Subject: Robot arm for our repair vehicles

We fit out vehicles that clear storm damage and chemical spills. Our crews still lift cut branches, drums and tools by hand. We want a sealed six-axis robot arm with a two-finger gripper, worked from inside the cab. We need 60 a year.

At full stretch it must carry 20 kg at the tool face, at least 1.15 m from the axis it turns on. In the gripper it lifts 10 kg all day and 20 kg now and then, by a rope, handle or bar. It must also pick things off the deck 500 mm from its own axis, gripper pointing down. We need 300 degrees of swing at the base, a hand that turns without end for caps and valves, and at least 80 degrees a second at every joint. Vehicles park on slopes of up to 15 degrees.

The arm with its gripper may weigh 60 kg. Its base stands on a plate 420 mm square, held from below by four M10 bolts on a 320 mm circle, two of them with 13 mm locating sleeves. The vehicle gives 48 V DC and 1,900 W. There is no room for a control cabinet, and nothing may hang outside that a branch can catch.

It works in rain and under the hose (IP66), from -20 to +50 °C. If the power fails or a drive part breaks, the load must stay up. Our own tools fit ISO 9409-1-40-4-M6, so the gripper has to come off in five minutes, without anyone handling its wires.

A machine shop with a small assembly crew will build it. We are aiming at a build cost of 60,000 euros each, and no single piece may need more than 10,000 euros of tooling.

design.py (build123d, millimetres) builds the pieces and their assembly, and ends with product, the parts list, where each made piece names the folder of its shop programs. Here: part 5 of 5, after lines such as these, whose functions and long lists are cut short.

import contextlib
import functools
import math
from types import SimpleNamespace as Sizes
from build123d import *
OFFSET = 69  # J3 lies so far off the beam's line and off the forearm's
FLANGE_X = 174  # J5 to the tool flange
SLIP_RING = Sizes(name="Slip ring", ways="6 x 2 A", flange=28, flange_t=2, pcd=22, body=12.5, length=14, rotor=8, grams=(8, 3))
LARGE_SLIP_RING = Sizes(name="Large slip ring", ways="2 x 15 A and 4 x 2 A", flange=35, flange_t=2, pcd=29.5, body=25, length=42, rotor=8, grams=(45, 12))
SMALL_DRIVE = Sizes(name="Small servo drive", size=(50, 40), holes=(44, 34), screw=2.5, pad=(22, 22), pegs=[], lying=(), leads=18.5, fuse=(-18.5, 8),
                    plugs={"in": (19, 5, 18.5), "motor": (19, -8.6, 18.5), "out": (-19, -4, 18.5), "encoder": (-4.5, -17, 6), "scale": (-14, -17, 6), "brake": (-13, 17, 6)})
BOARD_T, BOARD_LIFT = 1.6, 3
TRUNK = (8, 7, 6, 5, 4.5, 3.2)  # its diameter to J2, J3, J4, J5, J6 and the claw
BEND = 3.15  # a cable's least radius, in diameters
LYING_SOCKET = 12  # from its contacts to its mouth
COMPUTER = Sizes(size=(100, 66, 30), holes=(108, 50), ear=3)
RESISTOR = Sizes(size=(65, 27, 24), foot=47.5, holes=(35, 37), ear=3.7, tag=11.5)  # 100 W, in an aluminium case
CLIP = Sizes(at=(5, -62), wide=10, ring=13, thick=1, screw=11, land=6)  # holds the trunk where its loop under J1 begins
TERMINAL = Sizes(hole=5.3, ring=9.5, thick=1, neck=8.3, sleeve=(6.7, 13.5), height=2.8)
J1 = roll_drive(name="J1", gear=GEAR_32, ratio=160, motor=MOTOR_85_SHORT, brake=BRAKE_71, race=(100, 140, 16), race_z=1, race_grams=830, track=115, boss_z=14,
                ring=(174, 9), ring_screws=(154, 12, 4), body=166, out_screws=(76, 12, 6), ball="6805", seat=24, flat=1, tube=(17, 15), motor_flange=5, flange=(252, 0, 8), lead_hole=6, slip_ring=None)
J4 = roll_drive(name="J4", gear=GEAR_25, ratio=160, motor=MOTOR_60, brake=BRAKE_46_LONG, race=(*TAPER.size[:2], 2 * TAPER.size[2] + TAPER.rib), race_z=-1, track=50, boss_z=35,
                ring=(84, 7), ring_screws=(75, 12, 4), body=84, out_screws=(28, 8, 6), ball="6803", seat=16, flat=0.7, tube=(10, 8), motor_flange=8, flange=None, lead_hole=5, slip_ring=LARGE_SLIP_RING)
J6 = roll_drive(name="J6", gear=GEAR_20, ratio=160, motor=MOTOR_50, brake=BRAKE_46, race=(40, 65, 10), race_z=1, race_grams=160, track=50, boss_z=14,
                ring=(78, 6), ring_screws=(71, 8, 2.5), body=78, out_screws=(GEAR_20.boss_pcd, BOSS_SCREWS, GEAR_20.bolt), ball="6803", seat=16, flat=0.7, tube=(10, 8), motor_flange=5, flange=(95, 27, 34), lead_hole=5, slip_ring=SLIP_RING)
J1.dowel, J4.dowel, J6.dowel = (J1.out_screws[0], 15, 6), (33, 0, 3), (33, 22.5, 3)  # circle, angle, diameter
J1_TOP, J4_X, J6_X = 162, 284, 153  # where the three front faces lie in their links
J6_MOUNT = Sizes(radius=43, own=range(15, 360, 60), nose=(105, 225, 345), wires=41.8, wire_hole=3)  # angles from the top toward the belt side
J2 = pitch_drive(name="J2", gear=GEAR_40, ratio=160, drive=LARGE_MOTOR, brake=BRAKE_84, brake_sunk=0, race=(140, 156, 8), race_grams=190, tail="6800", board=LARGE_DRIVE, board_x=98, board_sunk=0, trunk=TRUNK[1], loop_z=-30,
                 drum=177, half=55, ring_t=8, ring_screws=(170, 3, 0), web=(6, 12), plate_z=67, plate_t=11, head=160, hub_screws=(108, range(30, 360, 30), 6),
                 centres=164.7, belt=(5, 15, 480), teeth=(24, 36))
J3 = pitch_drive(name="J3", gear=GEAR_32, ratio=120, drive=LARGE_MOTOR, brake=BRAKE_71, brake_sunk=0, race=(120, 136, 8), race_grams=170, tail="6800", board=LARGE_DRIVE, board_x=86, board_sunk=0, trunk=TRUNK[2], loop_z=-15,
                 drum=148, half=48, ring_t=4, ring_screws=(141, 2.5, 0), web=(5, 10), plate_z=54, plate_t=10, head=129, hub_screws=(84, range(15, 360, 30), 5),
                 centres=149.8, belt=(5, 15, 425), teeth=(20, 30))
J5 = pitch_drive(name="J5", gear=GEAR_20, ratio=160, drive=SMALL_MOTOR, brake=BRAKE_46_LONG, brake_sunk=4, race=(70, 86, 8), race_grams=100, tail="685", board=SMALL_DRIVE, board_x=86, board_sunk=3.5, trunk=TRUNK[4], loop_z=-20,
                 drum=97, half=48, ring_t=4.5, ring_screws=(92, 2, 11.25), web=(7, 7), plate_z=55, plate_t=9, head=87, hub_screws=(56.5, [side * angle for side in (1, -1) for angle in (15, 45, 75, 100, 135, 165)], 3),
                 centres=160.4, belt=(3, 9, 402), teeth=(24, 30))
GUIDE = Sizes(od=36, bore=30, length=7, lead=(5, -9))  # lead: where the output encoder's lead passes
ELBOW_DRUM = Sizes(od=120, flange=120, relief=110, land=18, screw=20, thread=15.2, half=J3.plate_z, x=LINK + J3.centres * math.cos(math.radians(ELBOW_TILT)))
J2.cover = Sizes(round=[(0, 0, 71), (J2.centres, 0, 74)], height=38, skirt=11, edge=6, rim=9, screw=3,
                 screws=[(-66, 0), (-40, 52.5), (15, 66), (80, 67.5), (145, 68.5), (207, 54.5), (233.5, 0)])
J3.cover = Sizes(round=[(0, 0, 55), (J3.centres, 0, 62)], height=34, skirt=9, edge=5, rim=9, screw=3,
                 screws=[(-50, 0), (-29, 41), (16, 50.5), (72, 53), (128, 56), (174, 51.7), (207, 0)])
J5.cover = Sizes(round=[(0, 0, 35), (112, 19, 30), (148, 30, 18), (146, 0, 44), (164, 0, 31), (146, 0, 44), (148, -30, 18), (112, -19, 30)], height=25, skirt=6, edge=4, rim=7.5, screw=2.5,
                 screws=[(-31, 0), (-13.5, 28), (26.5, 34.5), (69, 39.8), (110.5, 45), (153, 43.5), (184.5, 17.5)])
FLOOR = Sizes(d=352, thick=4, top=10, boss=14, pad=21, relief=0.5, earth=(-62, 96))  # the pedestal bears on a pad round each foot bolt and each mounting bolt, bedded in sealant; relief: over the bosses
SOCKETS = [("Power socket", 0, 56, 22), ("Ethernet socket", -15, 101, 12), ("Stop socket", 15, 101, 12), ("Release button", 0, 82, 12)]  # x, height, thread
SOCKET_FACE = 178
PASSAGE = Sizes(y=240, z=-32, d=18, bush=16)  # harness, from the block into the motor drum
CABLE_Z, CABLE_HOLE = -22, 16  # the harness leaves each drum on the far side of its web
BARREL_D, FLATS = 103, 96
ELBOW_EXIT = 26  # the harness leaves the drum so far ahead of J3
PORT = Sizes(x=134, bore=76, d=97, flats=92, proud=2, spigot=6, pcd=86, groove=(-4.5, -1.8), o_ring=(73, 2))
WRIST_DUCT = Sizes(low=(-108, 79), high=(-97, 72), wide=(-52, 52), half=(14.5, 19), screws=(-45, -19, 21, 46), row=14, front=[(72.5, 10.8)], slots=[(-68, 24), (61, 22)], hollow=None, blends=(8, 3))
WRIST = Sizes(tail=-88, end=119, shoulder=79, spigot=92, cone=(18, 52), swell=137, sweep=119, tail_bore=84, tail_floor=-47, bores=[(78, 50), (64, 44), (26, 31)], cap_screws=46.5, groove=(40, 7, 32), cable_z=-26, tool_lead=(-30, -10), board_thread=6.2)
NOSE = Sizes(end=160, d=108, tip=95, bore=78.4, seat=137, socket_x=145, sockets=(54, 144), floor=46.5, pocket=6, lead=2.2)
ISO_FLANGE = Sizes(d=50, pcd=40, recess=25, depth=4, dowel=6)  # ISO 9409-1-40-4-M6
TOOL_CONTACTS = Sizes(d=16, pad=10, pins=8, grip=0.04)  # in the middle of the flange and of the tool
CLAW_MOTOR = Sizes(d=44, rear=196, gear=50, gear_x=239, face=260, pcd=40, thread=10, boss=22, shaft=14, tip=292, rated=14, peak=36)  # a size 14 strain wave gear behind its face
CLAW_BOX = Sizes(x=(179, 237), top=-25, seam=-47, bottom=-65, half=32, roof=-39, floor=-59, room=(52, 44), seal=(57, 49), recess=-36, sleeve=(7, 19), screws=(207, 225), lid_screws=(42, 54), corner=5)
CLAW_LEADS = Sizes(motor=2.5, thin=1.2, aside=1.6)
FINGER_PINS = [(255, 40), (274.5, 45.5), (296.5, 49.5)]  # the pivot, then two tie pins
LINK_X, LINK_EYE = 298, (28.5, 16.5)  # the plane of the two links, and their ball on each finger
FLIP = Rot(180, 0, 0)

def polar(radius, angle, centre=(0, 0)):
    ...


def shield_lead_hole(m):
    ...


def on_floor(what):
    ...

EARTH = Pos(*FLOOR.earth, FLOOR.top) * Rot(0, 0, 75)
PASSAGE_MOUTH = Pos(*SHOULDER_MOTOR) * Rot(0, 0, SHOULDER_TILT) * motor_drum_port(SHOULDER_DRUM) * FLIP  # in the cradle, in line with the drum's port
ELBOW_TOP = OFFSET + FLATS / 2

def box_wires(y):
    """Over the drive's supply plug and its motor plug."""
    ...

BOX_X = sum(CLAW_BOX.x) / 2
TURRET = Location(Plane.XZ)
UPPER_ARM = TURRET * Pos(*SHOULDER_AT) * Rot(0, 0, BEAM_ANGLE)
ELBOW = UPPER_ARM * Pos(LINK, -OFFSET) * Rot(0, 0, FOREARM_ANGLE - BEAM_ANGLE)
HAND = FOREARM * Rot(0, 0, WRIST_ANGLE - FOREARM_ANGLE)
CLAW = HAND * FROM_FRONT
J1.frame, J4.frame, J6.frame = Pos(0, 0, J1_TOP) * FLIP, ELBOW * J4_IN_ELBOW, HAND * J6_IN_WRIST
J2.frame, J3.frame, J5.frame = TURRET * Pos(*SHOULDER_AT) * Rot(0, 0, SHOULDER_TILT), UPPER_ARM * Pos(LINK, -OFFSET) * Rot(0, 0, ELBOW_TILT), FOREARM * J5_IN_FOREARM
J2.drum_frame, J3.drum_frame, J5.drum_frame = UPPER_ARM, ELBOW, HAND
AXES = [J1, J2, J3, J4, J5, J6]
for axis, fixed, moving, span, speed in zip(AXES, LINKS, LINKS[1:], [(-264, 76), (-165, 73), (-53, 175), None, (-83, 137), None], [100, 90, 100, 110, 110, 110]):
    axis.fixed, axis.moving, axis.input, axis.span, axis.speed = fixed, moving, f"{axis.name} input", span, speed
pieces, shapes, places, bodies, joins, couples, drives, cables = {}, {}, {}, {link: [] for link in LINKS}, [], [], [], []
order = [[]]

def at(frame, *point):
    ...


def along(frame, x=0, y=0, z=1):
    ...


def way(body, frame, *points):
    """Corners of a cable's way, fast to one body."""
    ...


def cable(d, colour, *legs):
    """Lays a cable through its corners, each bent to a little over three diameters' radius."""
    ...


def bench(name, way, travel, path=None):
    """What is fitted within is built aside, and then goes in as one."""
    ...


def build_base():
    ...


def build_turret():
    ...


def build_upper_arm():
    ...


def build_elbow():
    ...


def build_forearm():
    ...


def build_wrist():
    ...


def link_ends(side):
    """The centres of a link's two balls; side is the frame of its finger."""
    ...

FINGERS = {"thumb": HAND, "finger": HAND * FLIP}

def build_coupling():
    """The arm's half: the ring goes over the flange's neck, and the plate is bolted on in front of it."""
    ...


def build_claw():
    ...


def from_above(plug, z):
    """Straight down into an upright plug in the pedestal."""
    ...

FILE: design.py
def wire_base(supply):
    here = functools.partial(way, "base", Location())
    power, ethernet, stop, release = ([(x, SOCKET_FACE - 12, z)] for _, x, z, _ in SOCKETS)
    inward = lambda socket, y: here(*socket, (socket[0][0], y, socket[0][2]))
    computer = way("base", on_floor("computer"), (35, 60, 22), (35, COMPUTER.size[1] / 2, 22))
    cable(9, "black", inward(power, 125), from_above(supply["in"], 62))
    cable(4, "yellow", inward(stop, 120), from_above(supply["stop"], 80))
    cable(2.5, "grey", inward(release, 130), here((-100, 80, 88)), from_above(supply["release"], 88))
    cable(5, "green", inward(ethernet, 123), here((25, 70, 50)), computer)
    cable(4, "grey", from_above(supply["computer"], 74)[::-1], here((-40, 70, 74)), way("base", on_floor("computer"), (22, 55, 18), (22, COMPUTER.size[1] / 2, 12)))
    cable(3.6, "green", here((0, SOCKET_FACE - 12, 48), (0, 142, 48)), way("base", EARTH, (52, 0, TERMINAL.height), (TERMINAL.neck + TERMINAL.sleeve[1], 0, TERMINAL.height)))
    resistor, (length, _, height) = functools.partial(way, "base", on_floor("resistor")), RESISTOR.size
    for side in (1, -1):
        tag = side * (length / 2 + RESISTOR.tag - 2)
        cable(2.5, "white", from_above(supply["resistor"], 48 + 2 * side)[::-1], here((-147, -10, 48 + 2 * side), (-135, 66, 48 + 2 * side)), resistor((60, 12, 34 + 2 * side), (tag, 0, 33 + 2 * side), (tag, 0, height / 2 + 1.5)))
    cable(2, "grey", from_above(supply["thermal"], 42)[::-1], here((-130, 66, 42)), resistor((50, 8, 28), (45, 8, 18), (length / 2, 8, 18)))
    inlet, motor = (end + Vector(LYING_SOCKET, 0, 0) for _, end in J1.plugs["in"] + J1.plugs["motor"])
    cable(6, "black", from_above(supply["J1"], 62)[::-1], here((inlet.X + 32, inlet.Y, 62), (inlet.X + 32, inlet.Y, inlet.Z)), J1.plugs["in"])
    motor_z, brake_z, encoder_z = J1_TOP - J1.lead_z, J1_TOP - J1.cap_z + 6, J1_TOP - J1.cap_z - 4.5
    cable(J1.lead_hole - 0.5, "orange", here((J1.motor.od / 2, 0, motor_z), (motor.X + 27, 0, motor_z), (motor.X + 27, motor.Y, motor_z), (motor.X + 27, motor.Y, motor.Z)), J1.plugs["motor"])
    cable(2, "red", here((0, -J1.brake.od / 2, brake_z), (0, -60, brake_z)), from_above(J1.plugs["brake"], 40))
    cable(2.5, "blue", here((0, -J1.encoder_d / 2, encoder_z), (0, -60, encoder_z)), from_above(J1.plugs["encoder"], encoder_z))


def plug_top(j, plug):
    """The height in a pitch joint's far frame at which a cable meets its plug."""
    return j.board_z + BOARD_LIFT + BOARD_T + j.board.plugs[plug][2]


def riser(j):
    """Where the thick cables come up through the far plate; lying sockets need a straight run for their plugs."""
    return j.centres + (15 if j.board.lying else 1)


def wire_pitch_joint(j):
    """The leads of motor, encoders and brake, all to the board under the far cover."""
    m, c, far = j.drive, j.centres, functools.partial(way, j.fixed, j.frame * FLIP)
    shield, side = -j.plate_z - m.let_in - m.back_z, j.board.plugs["motor"][1]
    top, lead = j.board_z + BOARD_LIFT + BOARD_T + j.board.leads, -shield_lead_hole(m).position.Y
    over = lambda plug, ahead=6: (j.board_x + j.board.plugs[plug][0] + ahead, j.board.plugs[plug][1], top)
    cable(m.lead, "orange", far((c, lead, shield - m.wall), (c, lead, shield + 14), (riser(j), side, j.plate_z - 10), (riser(j), side, plug_top(j, "motor"))), j.plugs["motor"])
    cable(2, "blue", far((c - 8, side, shield + 7), (c - 8, side, top - 8), (c - 26, j.board.plugs["encoder"][1], top), over("encoder")), j.plugs["encoder"])
    head = j.plate_z - j.hub_t - 2.5
    cable(2, "blue", far((j.race[0] / 2 - 10, 0, head), (*GUIDE.lead, head), (*GUIDE.lead, top), over("scale", -6)), j.plugs["scale"])
    coil, gap = 3.5 - j.brake_z - j.brake.length, c - m.brake_lead
    cable(1.6, "red", far((j.brake.od / 2, 0, coil), (gap, 0, coil), (gap, 0, shield + 8), (c - 9, -side, j.plate_z - 6), (c - 9, -side, top - 8), (c - 26, j.board.plugs["brake"][1], top), over("brake")), j.plugs["brake"])


def up_to_board(j, z):
    """From inside a motor drum, out through the far plate to the drive's input."""
    side = j.board.plugs["in"][1]
    return way(j.fixed, j.frame * FLIP, (riser(j), side, z), (riser(j), side, plug_top(j, "in"))) + j.plugs["in"]


def across_joint(j, turn, aside, z):
    """From the drive's output through the hub's bush, and then a turn and a quarter of slack in the drum's far room, which winds and unwinds as the joint turns.
    It leaves the drum at a height z, along a line that is turned so far from the link's and lies so far aside."""
    s, first = math.ceil(2 * BEND * j.trunk), j.loop_z
    loop = [(0, 0, first), (0, -s, first), (s, -s, first), (s, s, first), (-s, s, (first + z) / 2), (-s, -s, z), (0, -s, z), (0.6 * s, aside, z)]
    return j.plugs["out"] + way(j.fixed, j.frame * FLIP, (0, 0, plug_top(j, "out")), (0, 0, j.plate_z - GUIDE.length + 2)) + way(j.moving, j.drum_frame * Rot(0, 0, turn), *loop)

def wire_trunk(supply):
    (_, plug), = supply["arm"]
    (x, y), s, z, tail = CLIP.at, math.ceil(2 * BEND * TRUNK[0]), FLOOR.top + CLIP.ring / 2, WRIST.cable_z
    loop = [(plug.X + LYING_SOCKET + 16, plug.Y, plug.Z), (x - 16, y, z), (-y, y, z), (-y, s, z), (-s, s, z), (-s, -s, z), (0, -s, z), (0, 0, z), (0, 0, 60)]  # lies on the floor plate, and winds with J1
    passage = way("turret", TURRET * PASSAGE_MOUTH, (0, 0, -58), (0, 0, 12))
    cable(TRUNK[0], "black", supply["arm"], way("base", Location(), *loop), way("turret", TURRET, (0, 205, 0)), passage, up_to_board(J2, -PASSAGE.z))
    cable(TRUNK[1], "black", across_joint(J2, 0, 0, CABLE_Z), way("upper arm", UPPER_ARM, (ELBOW_DRUM.x - 56, 0, CABLE_Z)), up_to_board(J3, -CABLE_Z))
    cable(TRUNK[2], "black", across_joint(J3, 90, -ELBOW_EXIT, CABLE_Z), way("elbow", ELBOW, (ELBOW_EXIT, 98, CABLE_Z), (90, 60, 19)), J4.plugs["in"])
    cable(TRUNK[3], "black", J4.plugs["out"], way("elbow", ELBOW, (118, 40, 2)), way("elbow", J4.frame, (-LARGE_SLIP_RING.body / 2, 0, J4.end_z + LARGE_SLIP_RING.length - 4)))
    cable(TRUNK[3], "black", way("forearm", J4.frame, (0, 0, J4.cap_z + 2.8), (0, 0, -16)), up_to_board(J5, 24))
    (x, y, _), (up, aside) = SMALL_DRIVE.plugs["in"], WRIST.tool_lead
    cable(TRUNK[4], "black", across_joint(J5, 180, 0, tail), way("wrist", HAND, (-95, 0, tail), (-95, x + 1, -y)), J6.plugs["in"])
    cable(TRUNK[5], "black", J6.plugs["out"], way("wrist", HAND, (-86, -12, 8), (-86, up, aside), (-20, up, aside), (15, -4, -5), (J6_X - J6.end_z - SLIP_RING.length, 0, -3.5)))


def wire_wrist(claw):
    """J4's and J6's motor leads run through the ducts on top, and so do the leads of the sockets on the nose."""
    elbow, wrist, tool = functools.partial(way, "elbow", ELBOW), functools.partial(way, "wrist", HAND), functools.partial(way, "tool", HAND)
    x, duct = J4_X - J4.lead_z, ELBOW_TOP + 9
    cable(3.5, "orange", elbow((x, OFFSET + J4.motor.od / 2, 0), (x, duct, 0), (PORT.x - 2, duct, 0), (PORT.x - 2, OFFSET + 26, 0)), J4.plugs["motor"])
    x = J4_X - J4.cap_z + 4
    cable(1.6, "red", elbow((x, OFFSET + J4.brake.od / 2, 0), (x, OFFSET + 30, 0), (152, OFFSET + 27, 8), (151, OFFSET + 4, 27)), J4.plugs["brake"])
    x = J4_X - J4.cap_z - 4.5
    cable(2, "blue", elbow((x, OFFSET, -J4.encoder_d / 2), (x, OFFSET, -28), (122, OFFSET - 20, -16), (119, OFFSET - 16, 6)), J4.plugs["encoder"])
    x, duct, drop = J6_X - J6.lead_z, FLATS / 2 + 9, WRIST_DUCT.slots[0][0]
    cable(3, "orange", wrist((x, J6.motor.od / 2, 0), (x, 35, 0), (61, 35, 0), (61, duct, 0), (drop - 4, duct, 0), (drop - 4, 32, 0)), J6.plugs["motor"])
    x = J6_X - J6.cap_z + 4
    cable(1.6, "red", wrist((x, J6.brake.od / 2, 0), (x, 40, -3.5), (x, duct, -3.5), (drop, duct, -3.5), (drop, 30, -3.5), (drop - 4, 0, -14)), J6.plugs["brake"])
    x = J6_X - J6.cap_z - 4.5
    cable(1.6, "blue", wrist((x, 0, -J6.encoder_d / 2), (x, 0, -27), (x, 22, -17), (x + 5, 32, 3), (x + 5, duct, 3), (drop, duct, 3.5), (drop, 30, 3.5), (drop - 4, 8, 14)), J6.plugs["encoder"])
    for angle, side in zip(NOSE.sockets, (1, -1)):
        r, z, low = J6_MOUNT.wires, 2.5 * side, duct - 5
        way_round = [(85.5 - 2 * side - 12 * (angle - a) / angle, *polar(34, a)) for a in range(angle, 25, -36)]
        cable(NOSE.lead, "grey", way("wrist", HAND * Rot(angle, 0, 0), (NOSE.socket_x, r, 0), (100, r, 0)), wrist(*way_round, (66, 35, z), (66, low, z), (drop + 4, low, z), (drop + 4, 36, z), (drop - 10, 10, z + 12)), J6.plugs["out"])
    (x, _, supply), (_, _, motor) = (place.position for place in box_wires(0))
    face = FLANGE_X - ISO_FLANGE.depth
    cable(TRUNK[5], "black", way("tool", J6.frame, (0, 0, J6.cap_z + 2.8)), tool((face - TOOL_CONTACTS.pad, 0, 0)))
    cable(TRUNK[5], "black", tool((face + TOOL_CONTACTS.pins, 0, 0), (x, 0, 0), (x, -17, supply)), claw["in"])
    cable(CLAW_LEADS.motor, "orange", tool((CLAW_MOTOR.rear + 3, -9, motor), (x, -9, motor)), claw["motor"])
    for plug, colour, side in (("brake", "red", 1), ("encoder", "blue", -1)):
        ahead, z, y = x + CLAW_LEADS.aside, motor + side * CLAW_LEADS.aside, CLAW_BOX.roof - 2
        socket = (BOX_X - SMALL_DRIVE.plugs[plug][0], y, SMALL_DRIVE.plugs[plug][1])
        cable(CLAW_LEADS.thin, colour, tool((CLAW_MOTOR.rear + 1.5, -12.5, z), (ahead, -12.5, z), (ahead, y, z), socket), claw[plug])


def list_joints():
    hinge = lambda name, on, moves, frame, way=1, **words: {"name": name, "type": "hinge", "on": on, "moves": moves, "at": at(frame, 0, 0, 0), "axis": along(frame, z=way), **words}
    joints = []
    for j in AXES:
        way = 1 if hasattr(j, "drive") else -1
        joints += [hinge(j.name, j.fixed, j.moving, j.frame, way, **({"range": j.span} if j.span else {})), hinge(j.input, j.fixed, j.input, j.frame, way)]
        if way > 0:
            joints.append(hinge(f"{j.name} motor", j.fixed, f"{j.name} motor", j.frame * Pos(j.centres, 0)))
    joints.append(hinge("claw", "tool", "crank", CLAW * Pos(0, 0, LINK_X), range=(-8, 90)))
    for body, side in FINGERS.items():
        joints += [hinge(body, "tool", body, side * Pos(*FINGER_PINS[0])),
                   {"name": f"{body} link", "type": "ball", "on": "crank", "moves": f"{body} link", "at": list(link_ends(side)[0]), "axis": along(CLAW), "range": {"tilt": (-13, 13), "lean": (-13, 13), "turn": (-180, 180)}}]
    return joints


def copies(name):
    return [place * shapes[name] for place in places[name]]


if __name__ == "__main__":
    supply = build_base()
    build_turret()
    build_upper_arm()
    build_elbow()
    build_forearm()
    build_wrist()
    build_coupling()
    with bench("claw", along(CLAW), 40):  # built and tested aside
        claw_plugs = build_claw()
    wire_base(supply)
    wire_trunk(supply)
    for axis in (J2, J3, J5):
        wire_pitch_joint(axis)
    wire_wrist(claw_plugs)
    assembly = Compound(children=[
        *copies("Pedestal"),  # Pedestal
        *copies("J1 gear housing"),  # J1 gear housing
        *copies("J1 output hub"),  # J1 output hub
        *copies("J1 cable tube"),  # J1 cable tube
        *copies("Crossed roller 100 inner ring"),  # Crossed roller 100 inner ring
        *copies("Crossed roller 100 outer ring"),  # Crossed roller 100 outer ring
        *copies("J1 seal ring"),  # J1 seal ring
        *copies("Cap screw M4x10 class 12.9"),  # Cap screw M4x10 class 12.9
        *copies("Lip seal 115"),  # Lip seal 115
        *copies("J1 flexspline"),  # J1 flexspline
        *copies("Cap screw M8x16 class 12.9"),  # Cap screw M8x16 class 12.9
        *copies("J1 circular spline"),  # J1 circular spline
        *copies("J1 motor housing"),  # J1 motor housing
        *copies("Stator 85x18"),  # Stator 85x18
        *copies("J1 rotor shaft"),  # J1 rotor shaft
        *copies("Rotor 85x18"),  # Rotor 85x18
        *copies("Bearing 6805 inner ring"),  # Bearing 6805 inner ring
        *copies("Bearing 6805 outer ring"),  # Bearing 6805 outer ring
        *copies("J1 bearing plate"),  # J1 bearing plate
        *copies("Lip seal 28x37"),  # Lip seal 28x37
        *copies("J1 wave generator"),  # J1 wave generator
        *copies("Lip seal 17x25"),  # Lip seal 17x25
        *copies("Cap screw M5x35 class 12.9"),  # Cap screw M5x35 class 12.9
        *copies("Brake 71x24 body"),  # Brake 71x24 body
        *copies("Brake 71x24 disc"),  # Brake 71x24 disc
        *copies("Dual encoder 24 motor ring"),  # Dual encoder 24 motor ring
        *copies("Dual encoder 24 output ring"),  # Dual encoder 24 output ring
        *copies("Encoder cap 71"),  # Encoder cap 71
        *copies("Dual encoder 24 reader"),  # Dual encoder 24 reader
        *copies("Cap screw M3x30"),  # Cap screw M3x30
        *copies("Stop block"),  # Stop block
        *copies("Cap screw M6x16 class 12.9"),  # Cap screw M6x16 class 12.9
        *copies("Cap screw M5x16 white"),  # Cap screw M5x16 white
        *copies("Floor plate"),  # Floor plate
        *copies("Floor gasket"),  # Floor gasket
        *copies("Computer"),  # Computer
        *copies("Cap screw M3x8"),  # Cap screw M3x8
        *copies("Spacer M3"),  # Spacer M3
        *copies("Power board gap pad"),  # Power board gap pad
        *copies("Power board"),  # Power board
        *copies("Cap screw M3x10"),  # Cap screw M3x10
        *copies("Large servo drive gap pad"),  # Large servo drive gap pad
        *copies("Large servo drive"),  # Large servo drive
        *copies("Brake resistor"),  # Brake resistor
        *copies("Cap screw M4x8"),  # Cap screw M4x8
        *copies("Cable clip"),  # Cable clip
        *copies("Cap screw M4x6"),  # Cap screw M4x6
        *copies("Earth lug"),  # Earth lug
        *copies("Cap screw M5x6"),  # Cap screw M5x6
        *copies("Washer M8"),  # Washer M8
        *copies("Cap screw M8x20 black"),  # Cap screw M8x20 black
        *copies("Hatch gasket"),  # Hatch gasket
        *copies("Socket hatch"),  # Socket hatch
        *copies("Sleeve M4x4"),  # Sleeve M4x4
        *copies("Power socket"),  # Power socket
        *copies("Panel nut M22"),  # Panel nut M22
        *copies("Ethernet socket"),  # Ethernet socket
        *copies("Panel nut M12"),  # Panel nut M12
        *copies("Stop socket"),  # Stop socket
        *copies("Release button"),  # Release button
        *copies("Button screw M4x10 black"),  # Button screw M4x10 black
        *copies("Hatch"),  # Hatch
        *copies("Dowel 6x20"),  # Dowel 6x20
        *copies("Turret block"),  # Turret block
        *copies("Stop peg"),  # Stop peg
        *copies("Cap screw M6x25 class 12.9"),  # Cap screw M6x25 class 12.9
        *copies("Grommet 24x10"),  # Grommet 24x10
        *copies("Turret gasket"),  # Turret gasket
        *copies("Turret lid"),  # Turret lid
        *copies("Button screw M3x10 white"),  # Button screw M3x10 white
        *copies("Backstop"),  # Backstop
        *copies("Cap screw M4x10 white"),  # Cap screw M4x10 white
        *copies("Stop pad"),  # Stop pad
        *copies("Button screw M4x8 black"),  # Button screw M4x8 black
        *copies("Shoulder motor drum"),  # Shoulder motor drum
        *copies("Near cheek"),  # Near cheek
        *copies("Dowel 4x16"),  # Dowel 4x16
        *copies("Cap screw M4x16 class 12.9"),  # Cap screw M4x16 class 12.9
        *copies("Cap screw M5x20 white"),  # Cap screw M5x20 white
        *copies("Grommet 18x16"),  # Grommet 18x16
        *copies("Root drum"),  # Root drum
        *copies("Cable grip 16x7"),  # Cable grip 16x7
        *copies("J2 flexspline"),  # J2 flexspline
        *copies("Cap screw M10x20 class 12.9"),  # Cap screw M10x20 class 12.9
        *copies("J2 gear hub"),  # J2 gear hub
        *copies("Crossed roller 140 inner ring"),  # Crossed roller 140 inner ring
        *copies("Crossed roller 140 outer ring"),  # Crossed roller 140 outer ring
        *copies("J2 circular spline"),  # J2 circular spline
        *copies("J2 input shaft"),  # J2 input shaft
        *copies("Bearing 6002 inner ring"),  # Bearing 6002 inner ring
        *copies("Bearing 6002 outer ring"),  # Bearing 6002 outer ring
        *copies("Lip seal 20x32"),  # Lip seal 20x32
        *copies("J2 wave generator"),  # J2 wave generator
        *copies("Bearing 6800 inner ring"),  # Bearing 6800 inner ring
        *copies("Bearing 6800 outer ring"),  # Bearing 6800 outer ring
        *copies("J2 encoder scale"),  # J2 encoder scale
        *copies("J2 cable hub"),  # J2 cable hub
        *copies("Thin bearing 140 inner ring"),  # Thin bearing 140 inner ring
        *copies("Thin bearing 140 outer ring"),  # Thin bearing 140 outer ring
        *copies("Cable guide"),  # Cable guide
        *copies("Hub bush 7"),  # Hub bush 7
        *copies("J2 encoder read head"),  # J2 encoder read head
        *copies("Cap screw M2x8"),  # Cap screw M2x8
        *copies("J2 seal ring"),  # J2 seal ring
        *copies("Button screw M3x14"),  # Button screw M3x14
        *copies("Lip seal 140"),  # Lip seal 140
        *copies("Large motor can"),  # Large motor can
        *copies("Stator 85x26"),  # Stator 85x26
        *copies("Large motor shaft"),  # Large motor shaft
        *copies("Rotor 85x26"),  # Rotor 85x26
        *copies("Large motor shield"),  # Large motor shield
        *copies("Grommet 9.5x11"),  # Grommet 9.5x11
        *copies("Large motor encoder ring"),  # Large motor encoder ring
        *copies("Large motor encoder reader"),  # Large motor encoder reader
        *copies("Slot washer M4"),  # Slot washer M4
        *copies("Cap screw M2.5x8"),  # Cap screw M2.5x8
        *copies("Far cheek"),  # Far cheek
        *copies("Brake 84x14 body"),  # Brake 84x14 body
        *copies("Brake 84x14 disc"),  # Brake 84x14 disc
        *copies("Cap screw M3x20"),  # Cap screw M3x20
        *copies("Pulley 5M 36T"),  # Pulley 5M 36T
        *copies("Set screw M5x6"),  # Set screw M5x6
        *copies("Pulley 5M 24T"),  # Pulley 5M 24T
        *copies("J2 belt"),  # J2 belt
        *copies("J2 cover gasket"),  # J2 cover gasket
        *copies("J2 cover"),  # J2 cover
        *copies("Sleeve M3x9"),  # Sleeve M3x9
        *copies("Cap screw M3x16"),  # Cap screw M3x16
        *copies("Beam"),  # Beam
        *copies("Collar"),  # Collar
        *copies("Elbow motor drum"),  # Elbow motor drum
        *copies("Gusset"),  # Gusset
        *copies("Gusset weld"),  # Gusset weld
        *copies("Beam weld"),  # Beam weld
        *copies("Grommet 18x6"),  # Grommet 18x6
        *copies("Cap screw M4x12 white"),  # Cap screw M4x12 white
        *copies("Plinth"),  # Plinth
        *copies("Flat stop pad"),  # Flat stop pad
        *copies("Elbow housing"),  # Elbow housing
        *copies("Cable grip 16x6"),  # Cable grip 16x6
        *copies("Strike plate"),  # Strike plate
        *copies("Button screw M4x8"),  # Button screw M4x8
        *copies("J3 flexspline"),  # J3 flexspline
        *copies("J3 gear hub"),  # J3 gear hub
        *copies("Crossed roller 120 inner ring"),  # Crossed roller 120 inner ring
        *copies("Crossed roller 120 outer ring"),  # Crossed roller 120 outer ring
        *copies("J3 circular spline"),  # J3 circular spline
        *copies("Cap screw M5x22 class 12.9"),  # Cap screw M5x22 class 12.9
        *copies("J3 input shaft"),  # J3 input shaft
        *copies("J3 wave generator"),  # J3 wave generator
        *copies("J3 encoder scale"),  # J3 encoder scale
        *copies("J3 cable hub"),  # J3 cable hub
        *copies("Thin bearing 120 inner ring"),  # Thin bearing 120 inner ring
        *copies("Thin bearing 120 outer ring"),  # Thin bearing 120 outer ring
        *copies("Hub bush 6"),  # Hub bush 6
        *copies("J3 encoder read head"),  # J3 encoder read head
        *copies("J3 seal ring"),  # J3 seal ring
        *copies("Button screw M2.5x10"),  # Button screw M2.5x10
        *copies("Lip seal 120"),  # Lip seal 120
        *copies("Near elbow plate"),  # Near elbow plate
        *copies("Cap screw M5x12 class 12.9"),  # Cap screw M5x12 class 12.9
        *copies("Cap screw M4x20 class 12.9"),  # Cap screw M4x20 class 12.9
        *copies("Far elbow plate"),  # Far elbow plate
        *copies("Brake 71x14 body"),  # Brake 71x14 body
        *copies("Brake 71x14 disc"),  # Brake 71x14 disc
        *copies("Cap screw M3x25"),  # Cap screw M3x25
        *copies("Pulley 5M 30T"),  # Pulley 5M 30T
        *copies("Pulley 5M 20T"),  # Pulley 5M 20T
        *copies("J3 belt"),  # J3 belt
        *copies("J3 cover gasket"),  # J3 cover gasket
        *copies("J3 cover"),  # J3 cover
        *copies("J4 gear housing"),  # J4 gear housing
        *copies("J4 output hub"),  # J4 output hub
        *copies("J4 cable tube"),  # J4 cable tube
        *copies("Taper roller pair 40 inner ring"),  # Taper roller pair 40 inner ring
        *copies("Taper roller pair 40 outer ring"),  # Taper roller pair 40 outer ring
        *copies("Preload shim"),  # Preload shim
        *copies("O-ring 86x2"),  # O-ring 86x2
        *copies("J4 seal ring"),  # J4 seal ring
        *copies("Lip seal 50"),  # Lip seal 50
        *copies("J4 flexspline"),  # J4 flexspline
        *copies("Cap screw M6x14 class 12.9"),  # Cap screw M6x14 class 12.9
        *copies("J4 circular spline"),  # J4 circular spline
        *copies("J4 motor housing"),  # J4 motor housing
        *copies("Stator 60x18"),  # Stator 60x18
        *copies("J4 rotor shaft"),  # J4 rotor shaft
        *copies("Rotor 60x18"),  # Rotor 60x18
        *copies("Bearing 6803 inner ring"),  # Bearing 6803 inner ring
        *copies("Bearing 6803 outer ring"),  # Bearing 6803 outer ring
        *copies("J4 bearing plate"),  # J4 bearing plate
        *copies("Lip seal 20x26"),  # Lip seal 20x26
        *copies("J4 wave generator"),  # J4 wave generator
        *copies("Lip seal 10x17"),  # Lip seal 10x17
        *copies("Cap screw M4x85 class 12.9"),  # Cap screw M4x85 class 12.9
        *copies("Long brake 46x16 body"),  # Long brake 46x16 body
        *copies("Long brake 46x16 disc"),  # Long brake 46x16 disc
        *copies("Dual encoder 16 motor ring"),  # Dual encoder 16 motor ring
        *copies("Dual encoder 16 output ring"),  # Dual encoder 16 output ring
        *copies("Encoder cap 46"),  # Encoder cap 46
        *copies("Dual encoder 16 reader"),  # Dual encoder 16 reader
        *copies("Cap screw M2.5x25"),  # Cap screw M2.5x25
        *copies("Large slip ring stator"),  # Large slip ring stator
        *copies("Large slip ring rotor"),  # Large slip ring rotor
        *copies("Cap screw M2x4"),  # Cap screw M2x4
        *copies("Cap screw M4x95 class 12.9"),  # Cap screw M4x95 class 12.9
        *copies("Port cover"),  # Port cover
        *copies("O-ring 73x2"),  # O-ring 73x2
        *copies("Spacer M2.5"),  # Spacer M2.5
        *copies("Small servo drive gap pad"),  # Small servo drive gap pad
        *copies("Small servo drive"),  # Small servo drive
        *copies("Button screw M3x8"),  # Button screw M3x8
        *copies("Rear gasket"),  # Rear gasket
        *copies("Rear cap"),  # Rear cap
        *copies("Sleeve M3x6"),  # Sleeve M3x6
        *copies("Vent"),  # Vent
        *copies("Cap screw M3x12"),  # Cap screw M3x12
        *copies("Elbow duct gasket"),  # Elbow duct gasket
        *copies("Elbow duct"),  # Elbow duct
        *copies("Sleeve M3x10"),  # Sleeve M3x10
        *copies("Dowel 3x12"),  # Dowel 3x12
        *copies("Forearm base"),  # Forearm base
        *copies("Sealing cap"),  # Sealing cap
        *copies("Lower band"),  # Lower band
        *copies("Upper band"),  # Upper band
        *copies("Tapping screw 2.2x9.5"),  # Tapping screw 2.2x9.5
        *copies("Wrist housing"),  # Wrist housing
        *copies("Cable grip 12x4.5"),  # Cable grip 12x4.5
        *copies("Cap screw M2.5x10"),  # Cap screw M2.5x10
        *copies("Tail cap"),  # Tail cap
        *copies("O-ring 79.5x3"),  # O-ring 79.5x3
        *copies("J5 flexspline"),  # J5 flexspline
        *copies("Cap screw M5x10 class 12.9"),  # Cap screw M5x10 class 12.9
        *copies("J5 gear hub"),  # J5 gear hub
        *copies("Crossed roller 70 inner ring"),  # Crossed roller 70 inner ring
        *copies("Crossed roller 70 outer ring"),  # Crossed roller 70 outer ring
        *copies("J5 circular spline"),  # J5 circular spline
        *copies("Cap screw M3x12 class 12.9"),  # Cap screw M3x12 class 12.9
        *copies("J5 input shaft"),  # J5 input shaft
        *copies("Bearing 6900 inner ring"),  # Bearing 6900 inner ring
        *copies("Bearing 6900 outer ring"),  # Bearing 6900 outer ring
        *copies("Lip seal 14x22"),  # Lip seal 14x22
        *copies("J5 wave generator"),  # J5 wave generator
        *copies("Bearing 685 inner ring"),  # Bearing 685 inner ring
        *copies("Bearing 685 outer ring"),  # Bearing 685 outer ring
        *copies("J5 encoder scale"),  # J5 encoder scale
        *copies("J5 cable hub"),  # J5 cable hub
        *copies("Thin bearing 70 inner ring"),  # Thin bearing 70 inner ring
        *copies("Thin bearing 70 outer ring"),  # Thin bearing 70 outer ring
        *copies("Hub bush 4.5"),  # Hub bush 4.5
        *copies("J5 encoder read head"),  # J5 encoder read head
        *copies("J5 seal ring"),  # J5 seal ring
        *copies("Cap screw M2x10"),  # Cap screw M2x10
        *copies("Lip seal 70"),  # Lip seal 70
        *copies("Near wrist plate"),  # Near wrist plate
        *copies("Cap screw M4x12 class 12.9"),  # Cap screw M4x12 class 12.9
        *copies("Small motor can"),  # Small motor can
        *copies("Stator 50x24"),  # Stator 50x24
        *copies("Small motor shaft"),  # Small motor shaft
        *copies("Rotor 50x24"),  # Rotor 50x24
        *copies("Small motor shield"),  # Small motor shield
        *copies("Grommet 6.5x8"),  # Grommet 6.5x8
        *copies("Small motor encoder ring"),  # Small motor encoder ring
        *copies("Small motor encoder reader"),  # Small motor encoder reader
        *copies("Slot washer M3"),  # Slot washer M3
        *copies("Cap screw M3x16 class 12.9"),  # Cap screw M3x16 class 12.9
        *copies("Far wrist plate"),  # Far wrist plate
        *copies("Long brake 46x8 body"),  # Long brake 46x8 body
        *copies("Long brake 46x8 disc"),  # Long brake 46x8 disc
        *copies("Cap screw M2.5x20"),  # Cap screw M2.5x20
        *copies("Pulley 3M 30T"),  # Pulley 3M 30T
        *copies("Set screw M3x4"),  # Set screw M3x4
        *copies("Pulley 3M 24T"),  # Pulley 3M 24T
        *copies("J5 belt"),  # J5 belt
        *copies("J5 cover gasket"),  # J5 cover gasket
        *copies("J5 cover"),  # J5 cover
        *copies("Sleeve M2.5x9"),  # Sleeve M2.5x9
        *copies("Cap screw M2.5x14"),  # Cap screw M2.5x14
        *copies("Wrist band"),  # Wrist band
        *copies("Cap screw M3x6 black"),  # Cap screw M3x6 black
        *copies("J6 gear housing"),  # J6 gear housing
        *copies("J6 output hub"),  # J6 output hub
        *copies("J6 cable tube"),  # J6 cable tube
        *copies("Crossed roller 40 inner ring"),  # Crossed roller 40 inner ring
        *copies("Crossed roller 40 outer ring"),  # Crossed roller 40 outer ring
        *copies("J6 seal ring"),  # J6 seal ring
        *copies("Cap screw M2.5x10 class 12.9"),  # Cap screw M2.5x10 class 12.9
        *copies("Tool flange"),  # Tool flange
        *copies("J6 flexspline"),  # J6 flexspline
        *copies("J6 circular spline"),  # J6 circular spline
        *copies("J6 motor housing"),  # J6 motor housing
        *copies("Stator 50x14"),  # Stator 50x14
        *copies("J6 rotor shaft"),  # J6 rotor shaft
        *copies("Rotor 50x14"),  # Rotor 50x14
        *copies("J6 bearing plate"),  # J6 bearing plate
        *copies("J6 wave generator"),  # J6 wave generator
        *copies("Cap screw M3x25 class 12.9"),  # Cap screw M3x25 class 12.9
        *copies("Brake 46x16 body"),  # Brake 46x16 body
        *copies("Brake 46x16 disc"),  # Brake 46x16 disc
        *copies("Slip ring stator"),  # Slip ring stator
        *copies("Slip ring rotor"),  # Slip ring rotor
        *copies("Nose ring"),  # Nose ring
        *copies("Tool socket"),  # Tool socket
        *copies("Socket cap"),  # Socket cap
        *copies("Wrist duct gasket"),  # Wrist duct gasket
        *copies("Wrist duct"),  # Wrist duct
        *copies("Tool contact pad"),  # Tool contact pad
        *copies("Dowel 6x12"),  # Dowel 6x12
        *copies("Coupling ring"),  # Coupling ring
        *copies("Coupling plate"),  # Coupling plate
        *copies("Hardened dowel 5x12"),  # Hardened dowel 5x12
        *copies("Cap screw M6x12 class 12.9"),  # Cap screw M6x12 class 12.9
        *copies("Claw adapter"),  # Claw adapter
        *copies("Tool contact pins"),  # Tool contact pins
        *copies("Cable grip 7x3.2"),  # Cable grip 7x3.2
        *copies("Lead bush"),  # Lead bush
        *copies("Claw body"),  # Claw body
        *copies("Hardened dowel 3x12"),  # Hardened dowel 3x12
        *copies("Palm"),  # Palm
        *copies("Claw motor"),  # Claw motor
        *copies("Claw motor shaft"),  # Claw motor shaft
        *copies("Cap screw M3x70"),  # Cap screw M3x70
        *copies("Key"),  # Key
        *copies("Crank"),  # Crank
        *copies("Set screw M6x10"),  # Set screw M6x10
        *copies("Pivot bush"),  # Pivot bush
        *copies("Finger pin"),  # Finger pin
        *copies("Hard washer M5"),  # Hard washer M5
        *copies("Lug spacer"),  # Lug spacer
        *copies("Female rod end"),  # Female rod end
        *copies("Female rod end ball"),  # Female rod end ball
        *copies("Male rod end"),  # Male rod end
        *copies("Male rod end ball"),  # Male rod end ball
        *copies("Nut M5 class 12"),  # Nut M5 class 12
        *copies("Thumb"),  # Thumb
        *copies("Near thumb cheek"),  # Near thumb cheek
        *copies("Far thumb cheek"),  # Far thumb cheek
        *copies("Short spacer"),  # Short spacer
        *copies("Cap screw M5x20 class 12.9"),  # Cap screw M5x20 class 12.9
        *copies("Thumb link"),  # Thumb link
        *copies("Button screw M5x12"),  # Button screw M5x12
        *copies("Long spacer"),  # Long spacer
        *copies("Finger plate"),  # Finger plate
        *copies("Finger tip"),  # Finger tip
        *copies("Palm post"),  # Palm post
        *copies("Cap screw M4x45"),  # Cap screw M4x45
        *copies("Claw box"),  # Claw box
        *copies("Wide washer M3"),  # Wide washer M3
        *copies("Claw box lid"),  # Claw box lid
        *copies("Claw box gasket"),  # Claw box gasket
        *copies("Tapping screw 2.9x13"),  # Tapping screw 2.9x13
    ])
    product = {
        "name": "Guardian XM six-axis manipulator",
        "yearly": 60,
        "pieces": pieces,
        "bodies": bodies,
        "joins": joins,
        "joints": list_joints(),
        "loops": [{"between": [f"{body} link", body], "type": "ball", "at": list(link_ends(side)[1])} for body, side in FINGERS.items()],
        "couples": couples,
        "drives": drives,
        # In the claw's vee, 399 mm out with the hand level, that is 11 kg for the full life, 14 kg as a mean and 20 kg (87 N m) now and then; the brakes of J4 and J5 hold 160, 1.8 times as much.
        # The claw squeezes with 100 to 170 N a jaw, and with 260 to 430 when it closes at its peak and sets its brake.
        "tools": [{"on": "Tool flange-1", "at": at(HAND, FLANGE_X, 0, 0), "payload_kg": 20}],
        # Rails. 48 V (40 to 60), 25 A mean and 39 A peak, to which the controller holds the drives: power socket, the power board's 30 A fuse, then two DC stop relays in series.
        #   The precharge round the second relay is switched by that relay's own stop line, and the computer reads the voltage behind each relay to find a welded contact.
        #   The regeneration clamp switches at 63 V and lets go at 62; its resistor (white) lies on the floor plate, and its thermal switch (grey) opens the stop loop.
        #   The socket's earth pin is wired to the floor plate (green), whose pads bear on bare metal of the pedestal.
        #   The J1 drive has a cable of its own, and its outlet stays empty. The other six hang in a chain on the black trunk, and each drive has a plug-in fuse for what it passes on:
        #     to J2 4 x 2.5 mm2, 30 A; to J3 4 x 2, 25 A; to J4 4 x 1.5, 20 A, each core ending in two tails of 0.5 for the four contacts a pole of the small drives;
        #     to J5 6 x 0.5, 10 A, through the 15 A slip ring; to J6 4 x 0.5, 5 A; to the nose's sockets (grey) and the claw 2 x 0.5, 2 A, through the 2 A slip ring and the flange's contacts.
        #   Beside them run four cores of 0.14 mm2: the CAN pair, which is also the tool's data, and two stop lines. All are loose thin-wall cores in a braid, drawn as one round cable;
        #   they are fed through with their contacts crimped on, which then click into the plugs
        #   24 V, 2 x 1 A: the power board's converters, one for the computer (grey cable) and one for the stop loop and the brake release. Each drive makes its own 12 V and 3.3 V.
        #   The bus ends in 120 ohm on the power board and on J6's drive, whose jumper is soldered shut; the claw is a short stub, and may be off.
        # Motors (orange). J1 14 A, J2 and J3 25 A, 46 A peak: a large servo drive each. J4 and J5 8 A, 18 A peak, J6 5 A and the claw 3 A: a small one each, with two contacts a phase.
        #   Each drive takes its own ripple in hybrid polymer cans of 3.2 A: six on a large one (up to 2.6 A each), and one on a small one (up to 3 A at the wrist's mean load).
        # Brakes (red): a pulsed low-side output on the joint's own drive, 24 V mean, 0.5 A. They close when it drops.
        #   To free someone after a stop, the release button (grey) is held: it puts 24 V on the trunk while the stop lines stay dead, so that no motor can drive,
        #   and the axis that the operator has picked lets go of its brake until the button is let go.
        # Encoders and winding thermistors (blue): to the joint's own drive, which reads torque from the gear's wind-up between the two encoders.
        # Stop button: outside, on the stop socket (yellow: two channels and the reset button). Each channel drops one relay and one stop line; either cuts every gate driver's supply, and the brakes close.
        #   The stop is latched on the power board, as is a trip of the thermal switch or the loss of the computer's enable (grey cable). Only a new press of the reset button starts again, through the precharge.
        # Ethernet socket (green) to the computer.
        "cables": cables,
        "order": order[0],
        "stands": False,
        "mounted": ["Pedestal-1"],
        "show": [
            {"move": {"J1": -45, "J2": -35, "J3": 10, "J5": -40, "claw": 85}, "seconds": 1.5},
            {"move": {"J2": -65, "J3": 20, "J5": -18, "J6": 90}, "seconds": 1},
            {"move": {"claw": 15}, "seconds": 0.6},
            {"move": {"J1": 40, "J2": -10, "J3": 25, "J4": 90, "J5": 50}, "seconds": 1.6},
            {"move": {"J1": 0, "J2": 0, "J3": 0, "J4": 0, "J5": 0, "J6": 0, "claw": 0}, "seconds": 1.5}],
        "spec": {"grams": 46700 + 2600,
                 "volts": 48, "watts": 1900, "ip": 66, "mates": [["Pedestal-1", "PCD 320"], ["Tool flange-1", "PCD 40"]]},
    }
